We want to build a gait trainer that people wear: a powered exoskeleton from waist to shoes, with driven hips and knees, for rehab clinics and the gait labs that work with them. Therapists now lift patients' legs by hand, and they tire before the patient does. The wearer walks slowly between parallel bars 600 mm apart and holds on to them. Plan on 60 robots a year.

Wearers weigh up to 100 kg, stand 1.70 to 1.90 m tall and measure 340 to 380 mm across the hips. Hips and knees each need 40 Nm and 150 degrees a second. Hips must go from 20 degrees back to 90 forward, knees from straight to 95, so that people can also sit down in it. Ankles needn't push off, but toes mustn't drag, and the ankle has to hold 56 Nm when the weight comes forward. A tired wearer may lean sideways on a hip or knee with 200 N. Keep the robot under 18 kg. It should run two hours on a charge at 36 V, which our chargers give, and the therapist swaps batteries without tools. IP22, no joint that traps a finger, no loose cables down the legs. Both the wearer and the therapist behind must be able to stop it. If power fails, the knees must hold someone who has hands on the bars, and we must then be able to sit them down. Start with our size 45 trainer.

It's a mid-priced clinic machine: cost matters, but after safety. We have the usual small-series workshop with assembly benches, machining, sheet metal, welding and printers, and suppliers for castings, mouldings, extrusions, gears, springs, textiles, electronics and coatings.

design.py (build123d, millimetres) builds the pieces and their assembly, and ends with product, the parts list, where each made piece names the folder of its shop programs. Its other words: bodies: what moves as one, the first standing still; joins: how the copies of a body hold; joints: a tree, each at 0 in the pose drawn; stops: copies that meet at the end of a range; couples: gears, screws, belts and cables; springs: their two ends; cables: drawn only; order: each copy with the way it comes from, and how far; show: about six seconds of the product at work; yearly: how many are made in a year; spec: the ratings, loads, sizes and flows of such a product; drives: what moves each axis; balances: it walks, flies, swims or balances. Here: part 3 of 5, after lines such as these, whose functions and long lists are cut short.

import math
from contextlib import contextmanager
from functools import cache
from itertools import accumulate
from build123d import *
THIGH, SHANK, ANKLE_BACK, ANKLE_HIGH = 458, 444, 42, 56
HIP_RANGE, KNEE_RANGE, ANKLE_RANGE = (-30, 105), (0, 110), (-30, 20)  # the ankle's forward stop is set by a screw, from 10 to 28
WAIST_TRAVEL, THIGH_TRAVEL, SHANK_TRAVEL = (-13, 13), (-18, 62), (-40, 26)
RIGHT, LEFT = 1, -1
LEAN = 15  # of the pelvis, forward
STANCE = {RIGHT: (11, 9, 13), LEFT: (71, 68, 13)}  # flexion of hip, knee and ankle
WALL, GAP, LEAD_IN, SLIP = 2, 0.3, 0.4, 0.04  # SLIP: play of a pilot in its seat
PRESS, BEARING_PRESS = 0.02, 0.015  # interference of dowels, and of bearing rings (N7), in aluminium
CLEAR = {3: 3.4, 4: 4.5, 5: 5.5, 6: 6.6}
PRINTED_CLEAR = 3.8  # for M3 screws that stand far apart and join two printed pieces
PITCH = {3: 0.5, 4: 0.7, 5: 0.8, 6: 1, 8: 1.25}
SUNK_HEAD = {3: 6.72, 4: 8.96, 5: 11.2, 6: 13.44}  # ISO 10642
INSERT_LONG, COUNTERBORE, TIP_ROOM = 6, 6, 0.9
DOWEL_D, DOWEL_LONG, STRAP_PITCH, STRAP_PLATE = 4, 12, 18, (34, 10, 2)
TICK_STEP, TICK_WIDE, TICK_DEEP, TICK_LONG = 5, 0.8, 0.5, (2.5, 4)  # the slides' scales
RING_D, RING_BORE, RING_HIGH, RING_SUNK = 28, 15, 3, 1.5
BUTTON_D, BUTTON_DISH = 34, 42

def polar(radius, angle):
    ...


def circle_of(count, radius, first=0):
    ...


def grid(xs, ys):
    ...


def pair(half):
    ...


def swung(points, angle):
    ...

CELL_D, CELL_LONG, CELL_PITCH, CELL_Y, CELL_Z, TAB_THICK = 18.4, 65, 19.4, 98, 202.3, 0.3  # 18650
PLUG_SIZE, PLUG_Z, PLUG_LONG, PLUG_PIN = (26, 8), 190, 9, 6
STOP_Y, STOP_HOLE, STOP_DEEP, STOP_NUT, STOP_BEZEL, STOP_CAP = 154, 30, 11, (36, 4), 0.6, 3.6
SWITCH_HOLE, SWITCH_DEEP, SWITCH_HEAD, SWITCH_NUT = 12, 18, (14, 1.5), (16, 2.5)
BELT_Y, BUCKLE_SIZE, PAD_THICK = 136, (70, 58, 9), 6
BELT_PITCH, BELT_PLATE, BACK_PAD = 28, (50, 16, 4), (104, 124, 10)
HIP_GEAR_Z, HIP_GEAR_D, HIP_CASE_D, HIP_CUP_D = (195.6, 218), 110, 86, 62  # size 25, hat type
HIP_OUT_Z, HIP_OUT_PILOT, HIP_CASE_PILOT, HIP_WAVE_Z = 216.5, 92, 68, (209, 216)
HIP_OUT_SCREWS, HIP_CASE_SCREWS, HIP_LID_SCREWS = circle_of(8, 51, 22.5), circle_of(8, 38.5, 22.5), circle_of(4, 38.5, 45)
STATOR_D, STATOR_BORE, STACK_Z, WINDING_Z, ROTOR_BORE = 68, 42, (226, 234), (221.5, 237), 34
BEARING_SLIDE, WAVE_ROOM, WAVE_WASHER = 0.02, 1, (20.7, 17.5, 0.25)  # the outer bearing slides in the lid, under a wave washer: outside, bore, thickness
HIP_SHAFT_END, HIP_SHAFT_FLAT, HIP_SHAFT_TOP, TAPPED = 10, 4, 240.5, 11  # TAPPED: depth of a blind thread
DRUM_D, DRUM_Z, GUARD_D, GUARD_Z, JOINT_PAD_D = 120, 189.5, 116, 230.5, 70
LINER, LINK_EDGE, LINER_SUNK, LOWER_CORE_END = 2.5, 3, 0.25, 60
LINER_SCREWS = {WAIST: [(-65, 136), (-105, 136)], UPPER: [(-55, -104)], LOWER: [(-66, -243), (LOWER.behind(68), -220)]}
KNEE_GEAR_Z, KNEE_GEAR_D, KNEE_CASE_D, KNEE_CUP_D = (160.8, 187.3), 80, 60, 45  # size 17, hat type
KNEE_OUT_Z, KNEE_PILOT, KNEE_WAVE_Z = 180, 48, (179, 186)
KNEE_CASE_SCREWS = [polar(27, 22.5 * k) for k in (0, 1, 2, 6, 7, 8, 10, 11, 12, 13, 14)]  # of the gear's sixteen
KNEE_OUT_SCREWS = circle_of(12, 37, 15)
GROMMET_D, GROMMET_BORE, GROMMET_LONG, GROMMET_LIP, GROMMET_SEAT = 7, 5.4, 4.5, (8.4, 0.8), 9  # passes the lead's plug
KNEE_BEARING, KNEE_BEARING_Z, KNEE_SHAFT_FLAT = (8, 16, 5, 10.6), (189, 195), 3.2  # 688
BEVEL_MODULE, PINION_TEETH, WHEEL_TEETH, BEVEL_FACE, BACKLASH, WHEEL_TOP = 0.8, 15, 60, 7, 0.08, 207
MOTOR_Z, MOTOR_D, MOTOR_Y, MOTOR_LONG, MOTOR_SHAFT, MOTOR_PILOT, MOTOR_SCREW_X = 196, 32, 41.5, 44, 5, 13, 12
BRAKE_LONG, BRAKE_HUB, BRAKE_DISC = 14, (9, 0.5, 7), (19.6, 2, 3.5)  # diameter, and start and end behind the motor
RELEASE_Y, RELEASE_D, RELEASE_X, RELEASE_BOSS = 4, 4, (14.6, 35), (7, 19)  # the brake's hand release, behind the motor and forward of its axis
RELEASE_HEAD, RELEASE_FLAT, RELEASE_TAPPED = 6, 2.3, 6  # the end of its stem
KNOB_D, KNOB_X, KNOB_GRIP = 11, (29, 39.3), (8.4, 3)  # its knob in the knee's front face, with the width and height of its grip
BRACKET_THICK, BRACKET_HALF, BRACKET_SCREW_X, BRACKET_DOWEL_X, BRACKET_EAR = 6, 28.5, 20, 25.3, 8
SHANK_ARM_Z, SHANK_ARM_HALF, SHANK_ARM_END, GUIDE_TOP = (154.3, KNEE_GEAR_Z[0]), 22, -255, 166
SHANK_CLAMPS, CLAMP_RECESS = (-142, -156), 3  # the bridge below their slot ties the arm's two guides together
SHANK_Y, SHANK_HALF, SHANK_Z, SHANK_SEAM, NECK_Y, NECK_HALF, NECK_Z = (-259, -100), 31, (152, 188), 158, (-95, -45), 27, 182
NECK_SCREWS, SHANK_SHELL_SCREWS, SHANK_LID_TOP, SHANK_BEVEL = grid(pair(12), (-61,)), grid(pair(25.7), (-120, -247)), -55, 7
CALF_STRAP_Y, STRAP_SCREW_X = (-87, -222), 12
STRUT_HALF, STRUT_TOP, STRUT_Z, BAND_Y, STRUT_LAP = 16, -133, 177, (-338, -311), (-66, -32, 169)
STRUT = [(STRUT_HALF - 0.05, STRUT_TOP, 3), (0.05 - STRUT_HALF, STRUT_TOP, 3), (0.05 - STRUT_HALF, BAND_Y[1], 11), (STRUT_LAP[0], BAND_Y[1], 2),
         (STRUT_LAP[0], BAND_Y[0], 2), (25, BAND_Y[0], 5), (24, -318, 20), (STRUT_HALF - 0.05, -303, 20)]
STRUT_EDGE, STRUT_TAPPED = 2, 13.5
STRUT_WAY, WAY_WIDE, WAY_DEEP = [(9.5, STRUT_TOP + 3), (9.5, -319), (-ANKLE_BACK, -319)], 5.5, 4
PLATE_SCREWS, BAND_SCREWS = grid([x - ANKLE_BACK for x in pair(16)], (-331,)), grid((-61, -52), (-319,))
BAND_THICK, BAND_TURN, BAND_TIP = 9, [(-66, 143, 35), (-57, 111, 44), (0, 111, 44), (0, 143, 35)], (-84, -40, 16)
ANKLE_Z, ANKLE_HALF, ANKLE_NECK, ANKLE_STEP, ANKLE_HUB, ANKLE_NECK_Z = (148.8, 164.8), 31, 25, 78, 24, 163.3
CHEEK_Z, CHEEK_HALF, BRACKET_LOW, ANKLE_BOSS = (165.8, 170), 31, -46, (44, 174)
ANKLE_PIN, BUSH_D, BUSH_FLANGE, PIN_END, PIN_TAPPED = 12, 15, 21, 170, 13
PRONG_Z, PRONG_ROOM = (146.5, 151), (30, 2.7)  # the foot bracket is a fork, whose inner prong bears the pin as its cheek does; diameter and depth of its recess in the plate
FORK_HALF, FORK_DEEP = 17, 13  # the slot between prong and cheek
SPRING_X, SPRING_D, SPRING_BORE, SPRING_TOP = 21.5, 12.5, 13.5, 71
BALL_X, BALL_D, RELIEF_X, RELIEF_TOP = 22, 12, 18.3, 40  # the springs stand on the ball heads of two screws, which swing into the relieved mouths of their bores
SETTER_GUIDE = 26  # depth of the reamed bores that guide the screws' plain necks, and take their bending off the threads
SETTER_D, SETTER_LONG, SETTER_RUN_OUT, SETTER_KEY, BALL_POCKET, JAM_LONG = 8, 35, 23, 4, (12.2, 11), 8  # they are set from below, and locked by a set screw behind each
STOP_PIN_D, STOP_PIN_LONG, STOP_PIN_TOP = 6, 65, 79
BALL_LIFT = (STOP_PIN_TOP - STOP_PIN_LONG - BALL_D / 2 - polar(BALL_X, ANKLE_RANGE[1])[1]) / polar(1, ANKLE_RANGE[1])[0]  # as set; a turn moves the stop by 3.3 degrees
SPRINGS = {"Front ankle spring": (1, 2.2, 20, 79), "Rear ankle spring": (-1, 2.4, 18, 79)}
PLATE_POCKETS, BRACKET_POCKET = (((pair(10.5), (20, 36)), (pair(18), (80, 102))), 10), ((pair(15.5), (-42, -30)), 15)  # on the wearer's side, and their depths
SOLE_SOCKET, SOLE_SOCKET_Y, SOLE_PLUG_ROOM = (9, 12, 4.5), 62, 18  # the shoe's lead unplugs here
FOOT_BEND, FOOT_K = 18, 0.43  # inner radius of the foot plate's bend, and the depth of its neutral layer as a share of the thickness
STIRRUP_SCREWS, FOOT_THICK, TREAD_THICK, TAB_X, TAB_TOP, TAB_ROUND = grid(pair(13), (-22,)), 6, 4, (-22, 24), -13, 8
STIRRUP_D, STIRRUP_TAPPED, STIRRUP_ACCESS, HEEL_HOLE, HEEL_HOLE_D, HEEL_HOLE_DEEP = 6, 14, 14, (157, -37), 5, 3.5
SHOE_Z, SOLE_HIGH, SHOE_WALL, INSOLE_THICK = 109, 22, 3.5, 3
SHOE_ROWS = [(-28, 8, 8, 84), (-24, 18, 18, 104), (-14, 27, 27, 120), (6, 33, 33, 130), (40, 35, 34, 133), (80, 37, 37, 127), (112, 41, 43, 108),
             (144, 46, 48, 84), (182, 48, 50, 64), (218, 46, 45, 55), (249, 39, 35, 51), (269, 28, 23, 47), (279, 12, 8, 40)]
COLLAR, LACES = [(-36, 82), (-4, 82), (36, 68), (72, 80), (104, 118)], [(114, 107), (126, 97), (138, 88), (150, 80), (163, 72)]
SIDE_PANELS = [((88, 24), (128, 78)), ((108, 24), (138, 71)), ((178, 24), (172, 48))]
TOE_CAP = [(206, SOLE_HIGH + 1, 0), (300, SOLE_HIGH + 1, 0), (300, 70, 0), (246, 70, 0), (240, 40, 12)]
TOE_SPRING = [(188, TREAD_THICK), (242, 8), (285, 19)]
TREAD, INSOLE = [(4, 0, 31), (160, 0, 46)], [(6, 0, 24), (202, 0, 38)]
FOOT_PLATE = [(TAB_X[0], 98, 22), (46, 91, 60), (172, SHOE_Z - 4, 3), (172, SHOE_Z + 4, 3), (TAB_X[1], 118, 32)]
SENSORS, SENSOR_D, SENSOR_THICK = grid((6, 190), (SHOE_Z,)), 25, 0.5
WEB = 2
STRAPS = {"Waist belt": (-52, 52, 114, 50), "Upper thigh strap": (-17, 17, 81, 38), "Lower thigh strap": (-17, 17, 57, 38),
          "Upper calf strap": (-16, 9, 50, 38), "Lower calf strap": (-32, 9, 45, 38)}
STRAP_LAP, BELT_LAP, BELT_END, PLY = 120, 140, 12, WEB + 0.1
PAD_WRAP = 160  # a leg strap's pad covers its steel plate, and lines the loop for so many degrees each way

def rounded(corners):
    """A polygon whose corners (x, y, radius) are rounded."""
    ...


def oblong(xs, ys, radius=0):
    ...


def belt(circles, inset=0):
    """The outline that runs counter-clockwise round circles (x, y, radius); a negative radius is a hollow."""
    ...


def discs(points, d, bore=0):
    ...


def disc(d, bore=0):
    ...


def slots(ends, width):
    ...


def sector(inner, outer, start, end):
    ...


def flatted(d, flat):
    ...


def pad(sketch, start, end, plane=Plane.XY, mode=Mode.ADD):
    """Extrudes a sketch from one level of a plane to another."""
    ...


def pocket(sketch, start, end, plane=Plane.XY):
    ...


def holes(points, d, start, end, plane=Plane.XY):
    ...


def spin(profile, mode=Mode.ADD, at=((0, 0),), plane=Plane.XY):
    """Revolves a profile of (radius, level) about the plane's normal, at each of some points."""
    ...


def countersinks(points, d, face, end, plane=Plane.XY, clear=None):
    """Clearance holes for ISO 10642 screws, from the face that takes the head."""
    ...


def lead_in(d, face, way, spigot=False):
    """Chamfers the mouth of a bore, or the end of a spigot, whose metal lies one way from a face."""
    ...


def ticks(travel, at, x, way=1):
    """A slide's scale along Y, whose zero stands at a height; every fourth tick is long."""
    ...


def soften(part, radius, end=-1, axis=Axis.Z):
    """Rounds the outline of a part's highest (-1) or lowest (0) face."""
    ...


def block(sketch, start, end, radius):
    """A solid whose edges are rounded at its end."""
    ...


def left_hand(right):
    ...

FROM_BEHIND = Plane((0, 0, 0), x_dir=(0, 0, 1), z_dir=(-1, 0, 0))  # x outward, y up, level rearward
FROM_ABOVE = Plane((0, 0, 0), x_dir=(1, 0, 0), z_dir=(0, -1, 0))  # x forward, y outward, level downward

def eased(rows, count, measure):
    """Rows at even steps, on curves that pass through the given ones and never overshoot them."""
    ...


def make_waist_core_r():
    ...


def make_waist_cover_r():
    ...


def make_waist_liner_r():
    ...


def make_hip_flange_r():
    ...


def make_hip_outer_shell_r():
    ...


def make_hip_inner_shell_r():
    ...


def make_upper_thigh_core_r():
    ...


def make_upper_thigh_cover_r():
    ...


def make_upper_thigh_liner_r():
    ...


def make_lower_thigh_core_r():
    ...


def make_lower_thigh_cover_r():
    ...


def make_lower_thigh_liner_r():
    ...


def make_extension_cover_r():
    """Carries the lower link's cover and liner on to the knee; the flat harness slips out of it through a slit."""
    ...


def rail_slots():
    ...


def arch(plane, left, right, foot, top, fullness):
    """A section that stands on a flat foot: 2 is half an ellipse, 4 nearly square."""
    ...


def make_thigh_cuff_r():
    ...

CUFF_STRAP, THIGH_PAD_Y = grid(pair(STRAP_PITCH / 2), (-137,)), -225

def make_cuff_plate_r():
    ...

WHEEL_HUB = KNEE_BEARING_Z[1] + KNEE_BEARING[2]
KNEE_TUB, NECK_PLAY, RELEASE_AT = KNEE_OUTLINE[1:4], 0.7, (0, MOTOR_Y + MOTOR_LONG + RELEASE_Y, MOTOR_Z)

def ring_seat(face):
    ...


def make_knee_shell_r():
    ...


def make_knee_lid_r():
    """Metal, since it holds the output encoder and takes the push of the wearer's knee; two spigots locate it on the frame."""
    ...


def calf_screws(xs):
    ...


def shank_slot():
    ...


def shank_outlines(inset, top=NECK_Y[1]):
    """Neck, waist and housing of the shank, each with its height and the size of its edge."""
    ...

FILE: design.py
def make_shank_lid():
    floor = SHANK_ARM_Z[0]
    with BuildPart() as lid:
        for outline, _, _ in shank_outlines(0, SHANK_LID_TOP):
            add(block(outline, SHANK_SEAM, SHANK_Z[0], 2))
        pocket(oblong(pair(SHANK_ARM_HALF + GAP), (SHANK_ARM_END - 1, 0)), floor, SHANK_SEAM)
        pocket(slots(shank_slot(), 5), SHANK_Z[0], floor)  # for the key
        for way in (RIGHT, LEFT):  # read at the upper clamp screw
            pocket(ticks(SHANK_TRAVEL, SHANK_CLAMPS[0], way * 3.5, way), SHANK_Z[0], SHANK_Z[0] + TICK_DEEP)
        countersinks(NECK_SCREWS + SHANK_SHELL_SCREWS, 3, SHANK_Z[0], SHANK_SEAM, clear=PRINTED_CLEAR)
        holes(calf_screws(pair(STRAP_SCREW_X)), CLEAR[3], SHANK_Z[0], floor)
    return lid.part


@cache
def make_shank_strut_r():
    face = SHANK_ARM_Z[1]
    with BuildPart() as strut:
        pad(rounded(STRUT), face, STRUT_Z)
        pocket(oblong((STRUT_LAP[0], STRUT_LAP[1]), (BAND_Y[0], BAND_Y[1])), STRUT_LAP[2], STRUT_Z)
        soften(strut, STRUT_EDGE)
        pocket(slots(zip(STRUT_WAY, STRUT_WAY[1:]), WAY_WIDE), face, face + WAY_DEEP)  # sensor cable
        pocket(oblong((-12, 3.5), (-295, -180), 5.5), face, STRUT_Z - 4)
        holes(grid((0,), SHANK_CLAMPS) + PLATE_SCREWS[1:], 5, face, face + STRUT_TAPPED)
        holes(PLATE_SCREWS[:1], 5, face, STRUT_LAP[2])
        holes(BAND_SCREWS, CLEAR[3], face, STRUT_LAP[2])
    return strut.part


@cache
def make_ankle_band_r():
    (low, top), (start, tip, narrow) = BAND_Y, BAND_TIP
    with BuildPart() as band:
        pad(belt(BAND_TURN) - belt(BAND_TURN, BAND_THICK), -top, -low, FROM_ABOVE)
        fillet(band.edges().filter_by(Axis.Y, reverse=True), 2)
        pocket(oblong((STRUT_LAP[1] - GAP, 60), (low, top)), SHOE_Z, 200)
        pocket(oblong((tip, 60), (low, top)), 0, SHOE_Z)
        step = (top - low - narrow) / 2
        for ys in ((low, low + step), (top - step, top)):
            pocket(oblong((start, 60), ys), 0, SHOE_Z)
        holes(BAND_SCREWS, 4, STRUT_LAP[2], STRUT_LAP[2] + INSERT_LONG + 1)
        holes(PLATE_SCREWS[:1], 7, STRUT_LAP[2], STRUT_LAP[2] + TIP_ROOM)
    return band.part


# ================================================================ ankle and foot
def at_ankle(points):
    return [(x + ANKLE_BACK, y + SHANK) for x, y in points]


PLATE_TOP, PLATE_WAY = SHANK + BAND_Y[1], (at_ankle(STRUT_WAY)[-1], (0, 19))
PLATE_LAP, PLATE_GROMMET, SPRING_Z = SHANK + BAND_Y[0] - GAP, SHANK_ARM_Z[1] - GROMMET_LONG - 0.1, sum(ANKLE_Z) / 2
SHOULDER = ANKLE_HALF * math.tan(math.radians(-ANKLE_RANGE[0]))
PLATE_BAND_HOLES = [(side * x, y) for x, y in at_ankle(BAND_SCREWS) for side in (RIGHT, LEFT)]


def make_ankle_plate():
    low, top = ANKLE_Z
    flank = [(ANKLE_HALF, SHOULDER, 1), (ANKLE_HALF - 1, ANKLE_STEP, 2), (ANKLE_NECK - 1, ANKLE_STEP + 8, 8), (ANKLE_NECK, PLATE_TOP, 2)]
    with BuildSketch() as outline:
        add(rounded([(0, 0, 0), *flank, *[(-x, y, r) for x, y, r in reversed(flank)]]))
        Circle(ANKLE_HUB / 2)
        fillet([v for v in outline.vertices() if abs(math.hypot(v.X, v.Y) - ANKLE_HUB / 2) < 0.01 and v.Y > 1], 2.8)
    with BuildPart() as plate:
        pad(outline.sketch, low, top)
        pocket(oblong(pair(ANKLE_HALF), (PLATE_LAP, PLATE_TOP)), SHANK_ARM_Z[1], top)  # the strut lies here
        pocket(oblong(pair(ANKLE_HALF), (ANKLE_STEP + 2, PLATE_TOP)), ANKLE_NECK_Z, top)
        pocket(disc(BUSH_D), low, top)
        pocket(disc(PRONG_ROOM[0]), low, low + PRONG_ROOM[1])
        lead_in(BUSH_D, top, -1)
        pocket(slots([PLATE_WAY], WAY_WIDE), low, low + WAY_DEEP)  # sensor cable
        pocket(oblong(pair(SOLE_SOCKET[0] / 2 + 1.5), (SOLE_SOCKET_Y - SOLE_SOCKET[1] / 2 - SOLE_PLUG_ROOM, SOLE_SOCKET_Y + SOLE_SOCKET[1] / 2 + 1.5), 2.8), low, low + SOLE_SOCKET[2])
        for spans in PLATE_POCKETS[0]:
            pocket(oblong(*spans, 5.5), low, low + PLATE_POCKETS[1])
        holes(PLATE_WAY[:1], GROMMET_SEAT, low, PLATE_GROMMET)
        holes(PLATE_WAY[:1], GROMMET_D, low, top)
        countersinks(at_ankle(PLATE_SCREWS), 5, low, top)
        countersinks(PLATE_BAND_HOLES, 3, low, top)
        holes(grid(pair(SPRING_X), (SPRING_Z,)), SPRING_BORE, -SPRING_TOP, 0, FROM_ABOVE)
        holes(grid(pair(SPRING_X), (SPRING_Z,)), STOP_PIN_D - PRESS, -STOP_PIN_TOP, 0, FROM_ABOVE)  # the plate serves both legs, so either may be the front one
        holes(grid(pair(RELIEF_X), (SPRING_Z,)), BALL_D, -RELIEF_TOP, 0, FROM_ABOVE)
    return plate.part


def cheek_outline():
    return belt([(0, 0, CHEEK_HALF), (5 - CHEEK_HALF, BRACKET_LOW + 5, 5), (CHEEK_HALF - 5, BRACKET_LOW + 5, 5)])


def fork_slot():
    """The room for the ankle plate's hub, seen from above."""
    return oblong(pair(FORK_HALF), (PRONG_Z[1], CHEEK_Z[0]), 5.5)


def make_foot_bracket():
    (boss, top), low = ANKLE_BOSS, ANKLE_Z[0]
    with BuildSketch() as round_prong:
        add(oblong(pair(CHEEK_HALF), (0, CHEEK_HALF)))
        Circle(ANKLE_HUB / 2, mode=Mode.SUBTRACT)
        fillet(round_prong.vertices().sort_by_distance((0, 0, 0))[:2], 2.8)
    with BuildPart() as bracket:
        pad(cheek_outline(), low, CHEEK_Z[1])
        soften(bracket, STRUT_EDGE)
        pocket(oblong(pair(CHEEK_HALF), (0, CHEEK_HALF)), PRONG_Z[1], CHEEK_Z[0])
        pocket(round_prong.sketch, low, PRONG_Z[1])
        pad(disc(ANKLE_HUB), PRONG_Z[0], low)
        pocket(fork_slot(), 0, FORK_DEEP, FROM_ABOVE)
        spin([(0, CHEEK_Z[1]), (boss / 2, CHEEK_Z[1]), (boss / 2 - top + CHEEK_Z[1], top), (0, top)])
        ring_seat(top)
        pocket(disc(ANKLE_PIN), PRONG_Z[0], PIN_END)
        lead_in(ANKLE_PIN, PRONG_Z[0], 1)
        countersinks([(0, 0)], 6, top, PIN_END)
        holes(STIRRUP_SCREWS, STIRRUP_D, low, low + STIRRUP_TAPPED)
        pocket(oblong(*BRACKET_POCKET[0], 5.5), low, low + BRACKET_POCKET[1])
        holes([HEEL_HOLE], HEEL_HOLE_D, CHEEK_HALF - HEEL_HOLE_DEEP, CHEEK_HALF, FROM_BEHIND)
        holes(grid(pair(BALL_X), (SPRING_Z,)), BALL_POCKET[0], 0, BALL_POCKET[1], FROM_ABOVE)
        holes(grid(pair(BALL_X), (SPRING_Z,)), SETTER_D, 0, -BRACKET_LOW, FROM_ABOVE)
        holes(grid(pair(BALL_X), (SPRING_Z,)), SETTER_D + SLIP / 2, 0, SETTER_GUIDE, FROM_ABOVE)
    return bracket.part


def make_spring_screw():
    r, tip = SETTER_D / 2, 0.6 * PITCH[SETTER_D]
    with BuildPart() as screw:
        Sphere(BALL_D / 2)
        spin([(0, -SETTER_LONG), (r - tip, -SETTER_LONG), (r, tip - SETTER_LONG), (r, 0), (0, 0)])
        pocket(disc(SETTER_KEY + 0.1), -SETTER_LONG, 1.5 * SETTER_KEY - SETTER_LONG)
        socket(SETTER_KEY, SETTER_KEY - SETTER_LONG, SETTER_KEY)
    return screw.part


def make_screw_cap():
    with BuildPart() as cap:
        add(block(disc(RING_BORE - GAP), 0, RING_HIGH - RING_SUNK, 0.8))
    return cap.part


def ankle_pin_profile():
    low, shank = PRONG_Z[0], ANKLE_PIN / 2 - 0.01
    return [(shank - LEAD_IN, low), (shank, low + LEAD_IN), (shank, PIN_END - LEAD_IN), (shank - LEAD_IN, PIN_END)]


def make_ankle_pin():
    profile = ankle_pin_profile()
    with BuildPart() as pin:
        spin([(0, profile[0][1]), *profile, (0, PIN_END)])
        pocket(disc(6), PIN_END - PIN_TAPPED, PIN_END)
    return pin.part


def ankle_bush_profiles():
    """Outside and bore of the flanged bush, whose two ends take the bracket's side thrust."""
    low, seat, top, outside, bore = PRONG_Z[1] + GAP / 2, ANKLE_Z[1], CHEEK_Z[0] - GAP / 2, BUSH_D / 2 + 0.015, ANKLE_PIN / 2 + 0.02
    return [(outside - GAP, low), (outside, low + LEAD_IN), (outside, seat), (BUSH_FLANGE / 2, seat), (BUSH_FLANGE / 2, top)], [(bore + GAP, low), (bore, low + GAP), (bore, top)]


def make_ankle_bush():
    outside, bore = ankle_bush_profiles()
    with BuildPart() as bush:
        spin(outside + bore[::-1])
    return bush.part


def spring_foot(name):
    """Where a spring's end stands on its ball, in the tilted foot bracket."""
    side, wire, *_ = SPRINGS[name]
    (x, y), = swung([(side * BALL_X, BALL_LIFT)], STANCE[RIGHT][2])
    return x, y + math.sqrt((BALL_D / 2) ** 2 - (SPRING_D / 2 - wire) ** 2)


def coil_spring(name):
    with BuildPart() as spring:
        pad(disc(SPRING_D, SPRING_D - 2 * SPRINGS[name][1]), 0, SPRING_TOP - spring_foot(name)[1])
    return spring.part


def make_front_ankle_spring():
    return coil_spring("Front ankle spring")


def make_rear_ankle_spring():
    return coil_spring("Rear ankle spring")


FOOT_LOW = TREAD_THICK - ANKLE_HIGH
TAB_BEND, KNUCKLE = ANKLE_Z[0] - FOOT_BEND - FOOT_THICK, FOOT_LOW + FOOT_BEND + FOOT_THICK
BEND_LONG = math.pi / 2 * (FOOT_BEND + FOOT_K * FOOT_THICK)


def foot_plate_blank():
    """The plate before its tab is bent up, seen from above."""
    tip = TAB_BEND + BEND_LONG + TAB_TOP - KNUCKLE
    return rounded([*[(x, tip, TAB_ROUND) for x in reversed(TAB_X)], *FOOT_PLATE])


def past_bend(angle=0):
    """The part of the blank's plane that is bent up further than an angle."""
    return oblong(pair(200), (TAB_BEND + BEND_LONG * angle / 90, 200))


def tab_front(angle=0):
    return (foot_plate_blank() & past_bend(angle)).bounding_box().max.X


@cache
def make_foot_plate_r():
    inside, outside, face = FOOT_BEND, FOOT_BEND + FOOT_THICK, ANKLE_Z[0] - FOOT_THICK
    with BuildPart() as plate:
        loft([Pos(0, KNUCKLE, TAB_BEND) * Rot(-angle, 0, 0) * oblong((TAB_X[0] - 1, tab_front(angle)), (-outside - 1, 1 - inside)) for angle in range(0, 91, 15)])
        pad(Pos(TAB_BEND, KNUCKLE) * disc(2 * outside, 2 * inside), -tab_front() - 1, -TAB_X[0], FROM_BEHIND, Mode.INTERSECT)
        pad(foot_plate_blank() - past_bend(), -FOOT_LOW - FOOT_THICK, -FOOT_LOW, FROM_ABOVE)
        pad(rounded([(TAB_X[0], KNUCKLE, 0), (TAB_X[1], KNUCKLE, 0), (TAB_X[1], TAB_TOP, TAB_ROUND), (TAB_X[0], TAB_TOP, TAB_ROUND)]), face, ANKLE_Z[0])
        countersinks(STIRRUP_SCREWS, STIRRUP_D, face, ANKLE_Z[0])
    return plate.part


def bend_room():
    """What the shoe leaves free for the plate's bend, as it goes on from above."""
    outside, rear = FOOT_BEND + FOOT_THICK, TAB_X[0] - GAP
    front = [(tab_front(angle) + GAP, TAB_BEND + polar(outside, angle)[1], 0) for angle in range(0, 91, 30)]
    with BuildPart() as room:
        pad(rounded([(rear, ANKLE_Z[0], 0), (rear, TAB_BEND, 0), *front]), -KNUCKLE, -FOOT_LOW, FROM_ABOVE)
        holes([(TAB_BEND, KNUCKLE)], 2 * (FOOT_BEND - GAP), *pair(2 * CHEEK_HALF), FROM_BEHIND)
    return room.part


def make_tread():
    with BuildPart() as tread:
        pad(belt(TREAD), 0, TREAD_THICK)
    return tread.part

def last_outline(welt):
    """The shoe's plan, grown by the welt."""
    heel, *rows, toe = SHOE_ROWS
    ends = [-welt * (x < 0) + welt * (x > 230) for x, *_ in rows]
    with BuildSketch() as plan:
        with BuildLine():
            Spline((heel[0] - 1 - welt, SHOE_Z), *[(x + end, SHOE_Z - inner - welt) for (x, inner, _, _), end in zip(rows, ends)], (toe[0] + 2 + welt, SHOE_Z - 2),
                   *[(x + end, SHOE_Z + outer + welt) for (x, _, outer, _), end in zip(rows, ends)][::-1], periodic=True)
        make_face()
    return plan.sketch


@cache
def make_shoe_sole_r():
    top = SOLE_HIGH - ANKLE_HIGH
    with BuildSketch() as toe:
        with BuildLine():
            spring = ThreePointArc(*[(x, y - ANKLE_HIGH) for x, y in TOE_SPRING])
            Polyline(spring @ 1, (TOE_SPRING[-1][0], -ANKLE_HIGH), (TOE_SPRING[0][0], -ANKLE_HIGH), spring @ 0)
        make_face()
    with BuildSketch() as seat:
        add(foot_plate_blank() - past_bend())
        offset(amount=GAP)
    with BuildPart() as sole:
        pad(last_outline(1), -top, -FOOT_LOW, FROM_ABOVE)
        pocket(toe.sketch, 0, 200)
        pocket(seat.sketch, -FOOT_LOW - FOOT_THICK, -FOOT_LOW, FROM_ABOVE)
        add(bend_room(), mode=Mode.SUBTRACT)
        holes(SENSORS, SENSOR_D + 1, -top, SENSOR_THICK - top, FROM_ABOVE)
        pocket(slots([SENSORS, ((7, SHOE_Z), (-2, 150))], 3.5), -top, 3 - top, FROM_ABOVE)  # sensor leads
    return sole.part


@cache
def make_shoe_upper_r():
    foot = SOLE_HIGH - ANKLE_HIGH

    def last(inset):
        rows = eased(SHOE_ROWS[1:-1] if inset > 0 else SHOE_ROWS, 24, lambda a, b: math.hypot(b[0] - a[0], 1.5 * (b[1] - a[1])))
        return Solid.make_loft([arch(FROM_BEHIND.offset(-x), SHOE_Z - inner + inset, SHOE_Z + outer - inset, foot - inset / 3, top - ANKLE_HIGH - inset, 2.7) for x, inner, outer, top in rows])

    with BuildSketch() as collar:
        with BuildLine():
            line = Spline(*[(x, y - ANKLE_HIGH) for x, y in COLLAR])
            Polyline(line @ 1, (COLLAR[-1][0], 100), (COLLAR[0][0], 100), line @ 0)
        make_face()
    with BuildPart() as laces:
        pad(slots([((x - 3, y - 5 - ANKLE_HIGH), (x + 3, y + 5 - ANKLE_HIGH)) for x, y in LACES], 5), SHOE_Z - 19, SHOE_Z + 20)
        add(last(-2.5), mode=Mode.INTERSECT)
    with BuildPart() as panels:
        pad(slots([[(x, y - ANKLE_HIGH) for x, y in ends] for ends in SIDE_PANELS], 9), 0, 200)
        pad(Pos(0, -ANKLE_HIGH) * rounded(TOE_CAP), 0, 200)
        pocket(oblong((0, 300), (-ANKLE_HIGH, foot + 1)), 0, 200)
        add(last(-0.8), mode=Mode.INTERSECT)
    with BuildPart() as upper:
        add([last(0), laces.part, panels.part])
        add(last(SHOE_WALL), mode=Mode.SUBTRACT)
        pocket(collar.sketch, 0, 200)
        add(bend_room(), mode=Mode.SUBTRACT)
        holes(STIRRUP_SCREWS, STIRRUP_ACCESS, SHOE_Z, 200)  # punched, so that each wearer's shoe goes on with its own plate and lead
    return upper.part


def make_insole():
    with BuildPart() as insole:
        pad(belt(INSOLE), 0, INSOLE_THICK)
    return insole.part


# ================================================================ straps and pads
def strap_tails(name):
    """The inner and the outer tail, each as its runs from the screwed flat on: a straight's length, or a turn's outside radius and angle."""
    start, end, radius, _ = STRAPS[name]
    wider = radius + PLY / 2
    if name == "Waist belt":  # its inner tail is sewn into the buckle
        return [(radius, 180), end - BELT_END], [(wider, 180), end - start, (radius + PLY, BELT_LAP)]
    return [(radius, 180), end - start, (wider - PLY, STRAP_LAP)], [(wider, 180), end - start, (radius + PLY, STRAP_LAP)]


def strap(name):
    """Webbing that is screwed on at Z = 0 and closes round the limb toward -Z."""
    start, end, _, width = STRAPS[name]
    with BuildSketch() as loop:
        add(oblong((start, end), (-WEB, 0)))
        for x, way, ((radius, _), straight, *lap) in zip((end, start), (1, -1), strap_tails(name)):
            add(Pos(x, -radius) * sector(radius - WEB, radius, -90 * way, 180 - 90 * way))
            add(oblong(sorted((x, x - way * straight)), (-2 * radius, WEB - 2 * radius)))
            for outside, angle in lap:
                add(Pos(x - way * straight, outside - 2 * radius) * sector(outside - WEB, outside, -90, -90 - way * angle))
    with BuildPart() as band:
        pad(loop.sketch, *pair(width / 2), FROM_ABOVE)
        holes(*STRAP_HOLES[name], -WEB, 0)
    return band.part


PLATE_HOLES, BELT_HOLES = (grid((0,), pair(pitch / 2)) for pitch in (STRAP_PITCH, BELT_PITCH))
STRAP_HOLES = {**dict.fromkeys(STRAPS, (PLATE_HOLES, CLEAR[3])), **dict.fromkeys(("Upper thigh strap", "Lower thigh strap"), (swung(PLATE_HOLES, 90), CLEAR[3])), "Waist belt": (BELT_HOLES, CLEAR[5])}


def clamp_outline(size, play=0):
    return oblong(pair(size[1] / 2 + play), pair(size[0] / 2 + play), 4)


def clamp_plate(size, screws, d):  # clamps a strap across its width
    with BuildPart() as plate:
        pad(clamp_outline(size), 0, size[2])
        countersinks(screws, d, size[2], 0)
    return plate.part


def make_strap_plate():
    return clamp_plate(STRAP_PLATE, PLATE_HOLES, 3)


def make_belt_plate():
    return clamp_plate(BELT_PLATE, BELT_HOLES, 5)


def make_waist_belt():
    return strap("Waist belt")


def make_upper_thigh_strap():
    return strap("Upper thigh strap")


def make_lower_thigh_strap():
    return strap("Lower thigh strap")


def make_upper_calf_strap():
    return strap("Upper calf strap")


def make_lower_calf_strap():
    return strap("Lower calf strap")


def lining_turn(name):
    """Level of a strap pad's back, which lies on the steel plate, and the outside radius with which it meets the webbing."""
    back = -WEB - STRAP_PLATE[2]
    return back, STRAPS[name][2] + (back - PLY - 0.1) / 2


def strap_pad(name):  # held by hook and loop, so that it comes off for washing
    (start, end, _, width), (back, outside) = STRAPS[name], lining_turn(name)
    with BuildSketch() as lining:
        add(oblong((start, end), (back - PAD_THICK, back)))
        for x, way in ((end, 1), (start, -1)):
            add(Pos(x, back - outside) * sector(outside - PAD_THICK, outside, 90, 90 - way * PAD_WRAP))
    with BuildPart() as foam:
        pad(lining.sketch, *pair(width / 2), FROM_ABOVE)
    return foam.part


def make_upper_thigh_strap_pad():
    return strap_pad("Upper thigh strap")


def make_lower_thigh_strap_pad():
    return strap_pad("Lower thigh strap")


def make_upper_calf_strap_pad():
    return strap_pad("Upper calf strap")


def make_lower_calf_strap_pad():
    return strap_pad("Lower calf strap")


def foam_pad(outline, thick=PAD_THICK):
    with BuildPart() as foam:
        pad(outline, 0, thick)
    return foam.part


def back_pad_outline():
    return oblong(pair(BACK_PAD[0] / 2), pair(BACK_PAD[1] / 2), 14)


def make_back_underlay():  # firm, and level with the belt's plate
    return foam_pad(back_pad_outline() - clamp_outline(BELT_PLATE, 0.5), BELT_PLATE[2])


def make_back_pad():
    return foam_pad(back_pad_outline(), BACK_PAD[2])


def make_knee_pad():  # over the whole lid: it keeps its edges and the drive's warmth off the leg
    return foam_pad(belt(KNEE_TUB))


def make_thigh_pad():
    windows = [[(x + math.copysign(2.5, x), y - THIGH_PAD_Y) for x, y in ends] for ends in rail_slots()]
    return foam_pad(oblong(pair(27), pair(64), 8) - slots(windows, 11))  # clamp and scale are reached through it


def make_joint_pad():
    return foam_pad(disc(JOINT_PAD_D))


# ================================================================ bought parts, to their catalogue sizes
def socket(d, top, depth):
    pocket(rounded([(*p, 0) for p in circle_of(6, d / math.sqrt(3))]), top - depth, top)


@cache
def make_screw(standard, d, length):
    """Socket screws: cap head (ISO4762), button head (ISO7380) and countersunk (ISO10642)."""
    r, tip = d / 2, 0.6 * PITCH[d]
    shank = [(0, -length), (r - tip, -length), (r, tip - length)]
    if standard == "ISO4762":
        head, top, key = {3: 5.5, 4: 7, 5: 8.5}[d] / 2, d, {3: 2.5, 4: 3, 5: 4}[d]
        profile = [(r, 0), (head, 0), (head, 0.9 * top), (head - 0.1 * top, top)]
    elif standard == "ISO7380":
        head, top, key = 0.95 * d, 0.55 * d, {3: 2, 4: 2.5, 5: 3, 6: 4}[d]
        profile = [(r, 0), (head, 0), (head, 0.15 * top), (0.85 * head, 0.5 * top), (0.65 * head, 0.82 * top), (0.45 * head, top)]
    else:
        head, top, key = SUNK_HEAD[d] / 2, 0, {3: 2, 4: 2.5, 5: 3, 6: 4}[d]
        profile = [(r, r - head), (head, 0)]
    with BuildPart() as screw:
        spin([*shank, *profile, (0, top)])
        socket(key, top, 0.4 * d)
    return screw.part


@cache
def make_round(d, bore, start, end):
    """Washers, shims, inserts, magnets and other plain round parts."""
    with BuildPart() as part:
        pad(disc(d, bore), start, end)
    return part.part


def make_thin_nut():
    with BuildPart() as nut:
        with BuildSketch():
            RegularPolygon(4, 6, major_radius=False)
            Circle(2.5, mode=Mode.SUBTRACT)
        extrude(amount=2.5)
    return nut.part


def make_jam_screw():
    r, tip = SETTER_D / 2, 0.6 * PITCH[SETTER_D]
    with BuildPart() as screw:
        spin([(0, -JAM_LONG), (r - tip, -JAM_LONG), (r, tip - JAM_LONG), (r, -tip), (r - tip, 0), (0, 0)])
        socket(SETTER_KEY, 0, 3)
    return screw.part


def make_wave_washer():
    """Three waves, drawn 0.1 into the bearing and the lid that they press apart."""
    (outside, bore, thick), halves = WAVE_WASHER, []
    for first in (0, 180):
        sections = []
        for angle in range(first, first + 181, 15):
            middle = WAVE_ROOM / 2 + polar((WAVE_ROOM - thick) / 2 + 0.1, 3 * angle)[0]
            sections.append(Wire.make_polygon([(*polar(d / 2, angle), middle + way * thick / 2) for d, way in ((bore, -1), (outside, -1), (outside, 1), (bore, 1))]))
        halves.append(Solid.make_loft(sections, ruled=True))
    with BuildPart() as washer:
        add(halves)
    return washer.part


def make_grommet():
    with BuildPart() as grommet:
        pad(disc(GROMMET_D, GROMMET_BORE), -GROMMET_LONG, 0)
        pad(disc(GROMMET_LIP[0], GROMMET_BORE), 0, GROMMET_LIP[1])
    return grommet.part


@cache
def make_dowel(d, length):
    with BuildPart() as dowel:
        pad(disc(d), 0, length)
        chamfer(dowel.edges().filter_by(GeomType.CIRCLE), d / 10)
    return dowel.part


def bearing_ring(seat, race, width):
    """A bearing's ring, with the corners of its seat broken."""
    edge = seat / 2 + math.copysign(GAP, race - seat)
    with BuildPart() as ring:
        spin([(race / 2, 0), (edge, 0), (seat / 2, GAP), (seat / 2, width - GAP), (edge, width), (race / 2, width)])
    return ring.part


def make_inner_ring(bearing):
    bore, _, width, ring = bearing
    return bearing_ring(bore, ring, width)


def make_outer_ring(bearing):
    _, outside, width, ring = bearing
    return bearing_ring(outside, ring + 0.1, width)


def gear_case(levels, d, cup_d, pilot, recess, screws):
    """A hat-type gear's circular spline, with the inner ring of its crossed-roller bearing."""
    (low, top), cup = levels, cup_d / 2 + 0.1
    with BuildPart() as case:
        spin([(cup, low + 2), (d / 2, low + 2), (d / 2, top), (pilot / 2, top), (pilot / 2, recess), (cup, recess)])
        holes(screws, 3, top - 10, top)
    return case.part


def make_hip_gear_case():
    return gear_case(HIP_GEAR_Z, HIP_CASE_D, HIP_CUP_D, HIP_CASE_PILOT, HIP_OUT_Z - 0.2, HIP_CASE_SCREWS)


def make_hip_gear_output():
    """Hat flexspline with the bearing's outer ring and lip seal."""
    (low, top), cup, race = HIP_GEAR_Z, HIP_CUP_D / 2, HIP_CASE_D / 2 + 0.04
    with BuildPart() as output:
        spin([(cup - 0.5, low), (HIP_GEAR_D / 2, low), (HIP_GEAR_D / 2, HIP_OUT_Z), (HIP_OUT_PILOT / 2, HIP_OUT_Z), (HIP_OUT_PILOT / 2, top - 0.3), (race, top - 0.3), (race, low + 1.9),
              (cup, low + 1.9), (cup, HIP_WAVE_Z[1]), (cup - 0.5, HIP_WAVE_Z[1])])
        holes(HIP_OUT_SCREWS, CLEAR[4], low, top)
    return output.part


def wave_generator(d, levels, shaft, flat):
    with BuildPart() as wave:
        pad(disc(d), *levels)
        pocket(flatted(shaft, flat), *levels)
        holes(circle_of(6, d / 3.4), d / 7, *levels)
    return wave.part


def make_hip_wave_generator():
    return wave_generator(HIP_CUP_D - 1.1, HIP_WAVE_Z, HIP_SHAFT_END, HIP_SHAFT_FLAT)


def make_hip_stator():
    with BuildPart() as stator:
        pad(disc(STATOR_D, STATOR_BORE), *STACK_Z)
        for span in ((WINDING_Z[0], STACK_Z[0]), (STACK_Z[1], WINDING_Z[1])):
            for k in range(12):
                pad(sector(STATOR_BORE / 2 + 1.5, STATOR_D / 2 - 2, 30 * k + 1.5, 30 * k + 28.5), *span)
    return stator.part


def make_knee_gear_case():
    return gear_case(KNEE_GEAR_Z, KNEE_CASE_D, KNEE_CUP_D + 1, KNEE_PILOT, KNEE_GEAR_Z[1] - 1.2, KNEE_CASE_SCREWS)


def make_knee_gear_output():
    """Hat flexspline with the bearing's outer ring and lip seal."""
    low, bore, race = KNEE_GEAR_Z[0], KNEE_CUP_D / 2, KNEE_CASE_D / 2 + 0.04
    with BuildPart() as output:
        spin([(bore, low), (KNEE_GEAR_D / 2, low), (KNEE_GEAR_D / 2, KNEE_OUT_Z), (race, KNEE_OUT_Z), (race, low + 1.9), (bore + 0.5, low + 1.9), (bore + 0.5, KNEE_WAVE_Z[1]), (bore, KNEE_WAVE_Z[1])])
        holes(KNEE_OUT_SCREWS, CLEAR[3], low, KNEE_OUT_Z)
    return output.part


def make_knee_wave_generator():
    return wave_generator(KNEE_CUP_D - 0.1, KNEE_WAVE_Z, KNEE_BEARING[0], KNEE_SHAFT_FLAT)


MOTOR_SCREWS, MOTOR_THREADS = grid(pair(MOTOR_SCREW_X), (0,)), ((0, -6), (-MOTOR_LONG, 6 - MOTOR_LONG))


def make_knee_motor():
    with BuildPart() as motor:
        add(block(disc(MOTOR_D), 0, -MOTOR_LONG, 1))
        pad(disc(MOTOR_PILOT), 0, 2)
        pocket(disc(MOTOR_SHAFT + 0.06), -MOTOR_LONG, 2)
        pocket(disc(15), 8 - MOTOR_LONG, -8)
        for span in MOTOR_THREADS:
            holes(MOTOR_SCREWS, 3, *span)
    return motor.part


def make_knee_brake():
    """Coil, springs and armature; Z runs from the motor's back."""
    with BuildPart() as brake:
        add(block(disc(MOTOR_D), 0, BRAKE_LONG, 0.5))
        pad(discs([(RELEASE_Y, 0)], RELEASE_BOSS[0]), -RELEASE_BOSS[1], 1 - RELEASE_X[0], FROM_BEHIND)
        holes([(RELEASE_Y, 0)], RELEASE_D + 0.06, -RELEASE_BOSS[1], -RELEASE_X[0], FROM_BEHIND)
        pocket(disc(BRAKE_HUB[0] + 0.4), 0, BRAKE_LONG)
        pocket(disc(BRAKE_DISC[0] + 0.4), BRAKE_DISC[1] - 0.05, BRAKE_DISC[2] + 0.05)
        countersinks(MOTOR_SCREWS, 3, BRAKE_LONG, 0)
    return brake.part


def make_knee_brake_release():
    """The stem of the cam that holds the armature off the disc; Z runs outward from the motor's axis."""
    with BuildPart() as stem:
        pad(disc(RELEASE_D), RELEASE_X[0], KNOB_X[0] - 1)
        pad(flatted(RELEASE_HEAD, RELEASE_FLAT), KNOB_X[0] - 1, RELEASE_X[1])
        pocket(disc(3), RELEASE_X[1] - RELEASE_TAPPED, RELEASE_X[1])
    return stem.part


def make_knee_brake_disc():
    with BuildPart() as rotor:
        for d, start, end in (BRAKE_HUB, BRAKE_DISC):
            pad(disc(d), start, end)
        pocket(flatted(MOTOR_SHAFT, 2), 0, BRAKE_LONG)
    return rotor.part


CONE = BEVEL_MODULE / 2 * math.hypot(PINION_TEETH, WHEEL_TEETH)
PINION_TIP, PINION_BACK = 16.5, MOTOR_Y - BRACKET_THICK - 2.5


def make_knee_motor_shaft():
    with BuildPart() as shaft:
        pad(disc(MOTOR_SHAFT), -MOTOR_LONG - BRAKE_HUB[1], MOTOR_Y - PINION_BACK)
        pad(disc(14), 8.1 - MOTOR_LONG, -8.1)
        pad(flatted(MOTOR_SHAFT, 2), -MOTOR_LONG - BRAKE_HUB[2], -MOTOR_LONG - BRAKE_HUB[1])
        pad(flatted(MOTOR_SHAFT, 2), MOTOR_Y - PINION_BACK, MOTOR_Y - PINION_TIP - 1)
    return shaft.part


def bevel_teeth(teeth, mate, first):
    """A cone of straight involute teeth with its apex at the origin, opening toward +Z."""
    cone, pressure = math.atan(teeth / mate), math.radians(20)
    pitch = CONE * math.tan(cone)
    base, shift = pitch * math.cos(pressure), math.copysign(0.25, mate - teeth)
    thick, flank = BEVEL_MODULE * (math.pi / 2 + 2 * shift * math.tan(pressure)) - BACKLASH, []
    for height in (-1.25, -0.7, -0.1, 0.5, 1):
        r = pitch + (height + shift) * BEVEL_MODULE
        roll = math.acos(min(base / r, 1))
        half = thick / 2 / pitch + math.tan(pressure) - pressure - math.tan(roll) + roll
        flank.append((math.tan(cone + math.atan((r - pitch) / CONE)), math.degrees(half / math.cos(cone))))
    flank = flank if teeth < mate else flank[::4]
    outline = [polar(slope, first + 360 * k / teeth + way * half) for k in range(teeth) for way in (-1, 1) for slope, half in flank[::-way]]
    near, far = ((CONE + reach) * math.cos(cone) for reach in (-BEVEL_FACE - 6, 9))
    return Solid.make_loft([Wire.make_polygon([(x * z, y * z, z) for x, y in outline]) for z in (near, far)], ruled=True)


def cone_point(teeth, mate, distance, height):
    """Radius and level of a point so far along a bevel gear's pitch cone, and so high above it."""
    cone = math.atan(teeth / mate)
    return distance * math.sin(cone) + height * math.cos(cone), distance * math.cos(cone) - height * math.sin(cone)


def make_bevel_pinion():
    heel, toe = ([cone_point(PINION_TEETH, WHEEL_TEETH, distance, h) for h in (-1.4, 2)] for distance in (CONE, CONE - BEVEL_FACE))
    with BuildPart() as pinion:
        spin([(0, toe[0][1]), *toe, *heel[::-1], (0, heel[0][1])])
        add(bevel_teeth(PINION_TEETH, WHEEL_TEETH, 90), mode=Mode.INTERSECT)
        pad(disc(9), heel[0][1] - 0.2, PINION_BACK)
        pocket(flatted(MOTOR_SHAFT, 2), 0, PINION_BACK)
    return pinion.part


def make_bevel_wheel():
    heel, toe = ([cone_point(WHEEL_TEETH, PINION_TEETH, distance, h) for h in (-1.6, 1.5)] for distance in (CONE, CONE - BEVEL_FACE))
    top, hub = WHEEL_TOP - MOTOR_Z, WHEEL_HUB - MOTOR_Z
    with BuildPart() as wheel:
        spin([(0, toe[0][1]), *toe, *heel[::-1], (heel[0][0], 9), (0, 9)])
        add(bevel_teeth(WHEEL_TEETH, PINION_TEETH, 90 + 180 / WHEEL_TEETH), mode=Mode.INTERSECT)
        spin([(0, 8.5), (heel[0][0] - 0.5, 8.5), (heel[0][0] - 0.5, 9), (16, top), (0, top)])
        pad(disc(KNEE_BEARING[3] - 0.2), hub, top)
        pocket(disc(KNEE_BEARING[0]), hub, hub + 1)
        pocket(flatted(KNEE_BEARING[0], KNEE_SHAFT_FLAT), hub, top)
    return wheel.part


def make_cell():
    with BuildPart() as cell:
        pad(disc(CELL_D), 0, CELL_LONG - 1.2)
        pad(disc(6.6), CELL_LONG - 1.2, CELL_LONG)
    return cell.part


def make_cell_tab():
    with BuildPart() as tab:
        pad(oblong(pair(CELL_PITCH / 2 + 3), pair(6)), 0, TAB_THICK)
    return tab.part


def brick(size, radius=1):
    with BuildPart() as part:
        pad(oblong(pair(size[0] / 2), pair(size[1] / 2), radius), 0, size[2])
    return part.part


def battery_connector(way):
    """A keyed five-pole connector whose halves meet at Z = 0: the battery's live half (+1) has the sunk contacts, the robot's half (-1) the pins."""
    with BuildPart() as half:
        pad(oblong(*(pair(size / 2) for size in PLUG_SIZE)), 0, PLUG_LONG * way)
        pad(discs(grid((-9, -4.5, 0, 4, 9), (0,)), 2.5), 0, PLUG_PIN, mode=Mode.SUBTRACT if way > 0 else Mode.ADD)
    return half.part


def make_stop_button():
    with BuildPart() as button:
        spin([(0, -STOP_DEEP), (STOP_HOLE / 2, -STOP_DEEP), (STOP_HOLE / 2, 0), (BUTTON_DISH / 2, 0), (BUTTON_DISH / 2 - 0.4, STOP_BEZEL), (BUTTON_D / 2, STOP_BEZEL),
              (BUTTON_D / 2, STOP_CAP - 1), (BUTTON_D / 2 - 1, STOP_CAP), (0, STOP_CAP)])
    return button.part


def make_panel_switch():
    (head, high), r = SWITCH_HEAD, SWITCH_HOLE / 2
    with BuildPart() as switch:
        spin([(0, -SWITCH_DEEP), (r, -SWITCH_DEEP), (r, 0), (head / 2, 0), (r, high), (r - 1.5, high), (r - 1.5, high - 0.3), (0, high - 0.3)])
    return switch.part


def make_thumb_socket():
    with BuildPart() as jack:
        add(make_panel_switch())
        holes([(0, 0)], 6, -8, SWITCH_HEAD[1])
    return jack.part


def make_buckle():
    long, wide, thick = BUCKLE_SIZE
    with BuildPart() as buckle:
        add(block(oblong(pair(long / 2), pair(wide / 2), 8), 0, thick, 3))
        pocket(oblong(pair(0.6), pair(wide / 2)), thick - 1, thick)
        pocket(oblong(pair(long / 2), pair(STRAPS["Waist belt"][3] / 2 + 0.5)), 2, 2 + PLY + WEB)
    return buckle.part


# ================================================================ left-hand pieces
def make_waist_core_l():
    return left_hand(make_waist_core_r())


def make_waist_cover_l():
    return left_hand(make_waist_cover_r())


def make_waist_liner_l():
    return left_hand(make_waist_liner_r())


def make_hip_flange_l():
    return left_hand(make_hip_flange_r())


def make_hip_outer_shell_l():
    return left_hand(make_hip_outer_shell_r())


def make_hip_inner_shell_l():
    return left_hand(make_hip_inner_shell_r())


def make_upper_thigh_core_l():
    return left_hand(make_upper_thigh_core_r())


def make_upper_thigh_cover_l():
    return left_hand(make_upper_thigh_cover_r())


def make_upper_thigh_liner_l():
    return left_hand(make_upper_thigh_liner_r())


def make_lower_thigh_core_l():
    return left_hand(make_lower_thigh_core_r())


def make_lower_thigh_cover_l():
    return left_hand(make_lower_thigh_cover_r())


def make_lower_thigh_liner_l():
    return left_hand(make_lower_thigh_liner_r())


def make_extension_cover_l():
    return left_hand(make_extension_cover_r())


def make_thigh_cuff_l():
    return left_hand(make_thigh_cuff_r())


def make_cuff_plate_l():
    return left_hand(make_cuff_plate_r())


def make_knee_shell_l():
    return left_hand(make_knee_shell_r())


def make_knee_lid_l():
    return left_hand(make_knee_lid_r())


def make_shank_strut_l():
    return left_hand(make_shank_strut_r())


def make_ankle_band_l():
    return left_hand(make_ankle_band_r())


def make_foot_plate_l():
    return left_hand(make_foot_plate_r())


def make_shoe_sole_l():
    return left_hand(make_shoe_sole_r())


def make_shoe_upper_l():
    return left_hand(make_shoe_upper_r())


# ================================================================ putting it together
OUT, IN, UP, DOWN, FRONT, REAR = (0, 0, 1), (0, 0, -1), (0, 1, 0), (0, -1, 0), (1, 0, 0), (-1, 0, 0)
PLACES, BODIES, JOINS, ORDER, FASTENERS = {}, {"pelvis": []}, [], [], {}
OPEN_STEPS = [ORDER]


def against(way):
    return tuple(-v for v in way)


class Link:
    """A body's frame on one side of the robot; the left side takes the right side's numbers in mirror image."""

    def __init__(self, body, location, side):
        self.body, self.location, self.side = body, location, side
        self.frame = location * Plane((0, 0, 0), x_dir=(side, 0, 0), z_dir=(0, -side, 0)).location

    def moved(self, body=None, x=0, y=0, flexion=0):
        return Link(body or self.body, self.location * Pos(x, 0, y) * Rot(0, -flexion, 0), self.side)

    def point(self, x, y, z):
        return (self.frame * Pos(self.side * x, y, z)).position

    def way(self, way):
        return self.point(*way) - self.point(0, 0, 0)

    def place(self, at, aim, up):
        z = self.way(aim)
        y = self.way(up or (UP if abs(aim[1]) < 0.5 else OUT))
        return Plane(self.point(*at), x_dir=y.cross(z), z_dir=z).location


def copy_of(piece, link, at=(0, 0, 0), aim=OUT, up=None):
    PLACES.setdefault(piece, []).append(link.place(at, aim, up))
    name = f"{piece}-{len(PLACES[piece])}"
    BODIES.setdefault(link.body, []).append(name)
    return name


def step(names, link, come, travel):
    OPEN_STEPS[-1].append({"put": names, "from": link.way(come), "travel": travel} if OPEN_STEPS[-1] else {"put": names})


def put(piece, link, at=(0, 0, 0), aim=OUT, up=None, come=None, travel=80, joins=()):
    """Places one copy, fits it from a side, and joins it to what is there."""
    name = copy_of(piece, link, at, aim, up)
    step([name], link, come or aim, travel)
    JOINS.extend([name, other, how] for other, how in joins)
    return name


def put_all(piece, link, points, aim=OUT, up=None, come=None, travel=60, joins=()):
    names = [copy_of(piece, link, point, aim, up) for point in points]
    step(names, link, come or aim, travel)
    JOINS.extend([name, other, how] for name in names for other, how in joins)
    return names


def screws(standard, d, length, link, points, aim):  # in metal they go in with thread locker, but for the slides' clamps
    piece = f"{dict(ISO4762='Cap', ISO7380='Button', ISO10642='Countersunk')[standard]} screw M{d}x{length}"
    FASTENERS[piece] = standard, d, length
    return put_all(piece, link, points, aim, travel=length + 25)


def inserts(d, link, points, aim, owner):  # knurled, and melted in rather than pressed
    return put_all(f"Insert M{d}", link, points, aim, travel=20, joins=[(owner, "press")])


def bearing(kind, fixed, turning, level, come, seat=None):  # the outer ring is pressed into a seat with retaining compound, or left to slide
    inner, outer = copy_of(f"{kind} bearing inner ring", turning, (0, 0, level)), copy_of(f"{kind} bearing outer ring", fixed, (0, 0, level))
    step([inner, outer], fixed, come, 50)
    if seat:
        JOINS.append([outer, seat, "press"])
    return inner

@contextmanager
def aside(name, link, come, travel=120):
    """What is put inside is built on the bench first, and then fitted as one."""
    OPEN_STEPS.append([])
    yield
    ORDER.append({"group": name, "steps": OPEN_STEPS.pop()})
    step([f"@{name}"], link, come, travel)


def level(points, z):
    return [(x, y, z) for x, y in points]


def behind(points, depth, middle=0):
    return [(-depth, y, middle + x) for x, y in points]


def liner_screws(wrap, link):
    for s, y in LINER_SCREWS[wrap]:
        screws("ISO10642", 3, 8, link, [tuple(wrap.point(s, y, LINER_SUNK - LINER))], tuple(-wrap.normal(s)))


def fit_strap(name, link, at, aim, up, length):
    """A strap with its plate, two screws and pad; the left leg's is the right one turned over."""
    turned = up if link.side == RIGHT else against(up)
    band = put(name, link, at, aim, turned, against(aim), 30)
    across, face = Vector(up).cross(Vector(aim)), Vector(at) - Vector(aim) * WEB
    offsets = [across * x + Vector(up) * y for x, y in STRAP_HOLES[name][0]]
    plate, thick, d = ("Belt plate", BELT_PLATE[2], 5) if name == "Waist belt" else ("Strap plate", STRAP_PLATE[2], 3)
    steel = put(plate, link, tuple(face), against(aim), tuple(offsets[1].normalized()), travel=20)
    screws("ISO10642", d, length, link, [tuple(face + offset - Vector(aim) * thick) for offset in offsets], against(aim))
    if name != "Waist belt":
        put(f"{name} pad", link, at, aim, turned, UP if name.startswith("Lower") else DOWN, 42, [(steel, "glue")])
    return band


def hip_height():
    hip, knee, _ = STANCE[RIGHT]
    return ANKLE_HIGH - Link("", Rot(0, LEAN, 0), RIGHT).moved(flexion=hip).moved(y=-THIGH, flexion=-knee).point(-ANKLE_BACK, -SHANK, 0).Z


PELVIS = Link("pelvis", Pos(0, 0, hip_height()) * Rot(0, LEAN, 0), RIGHT)
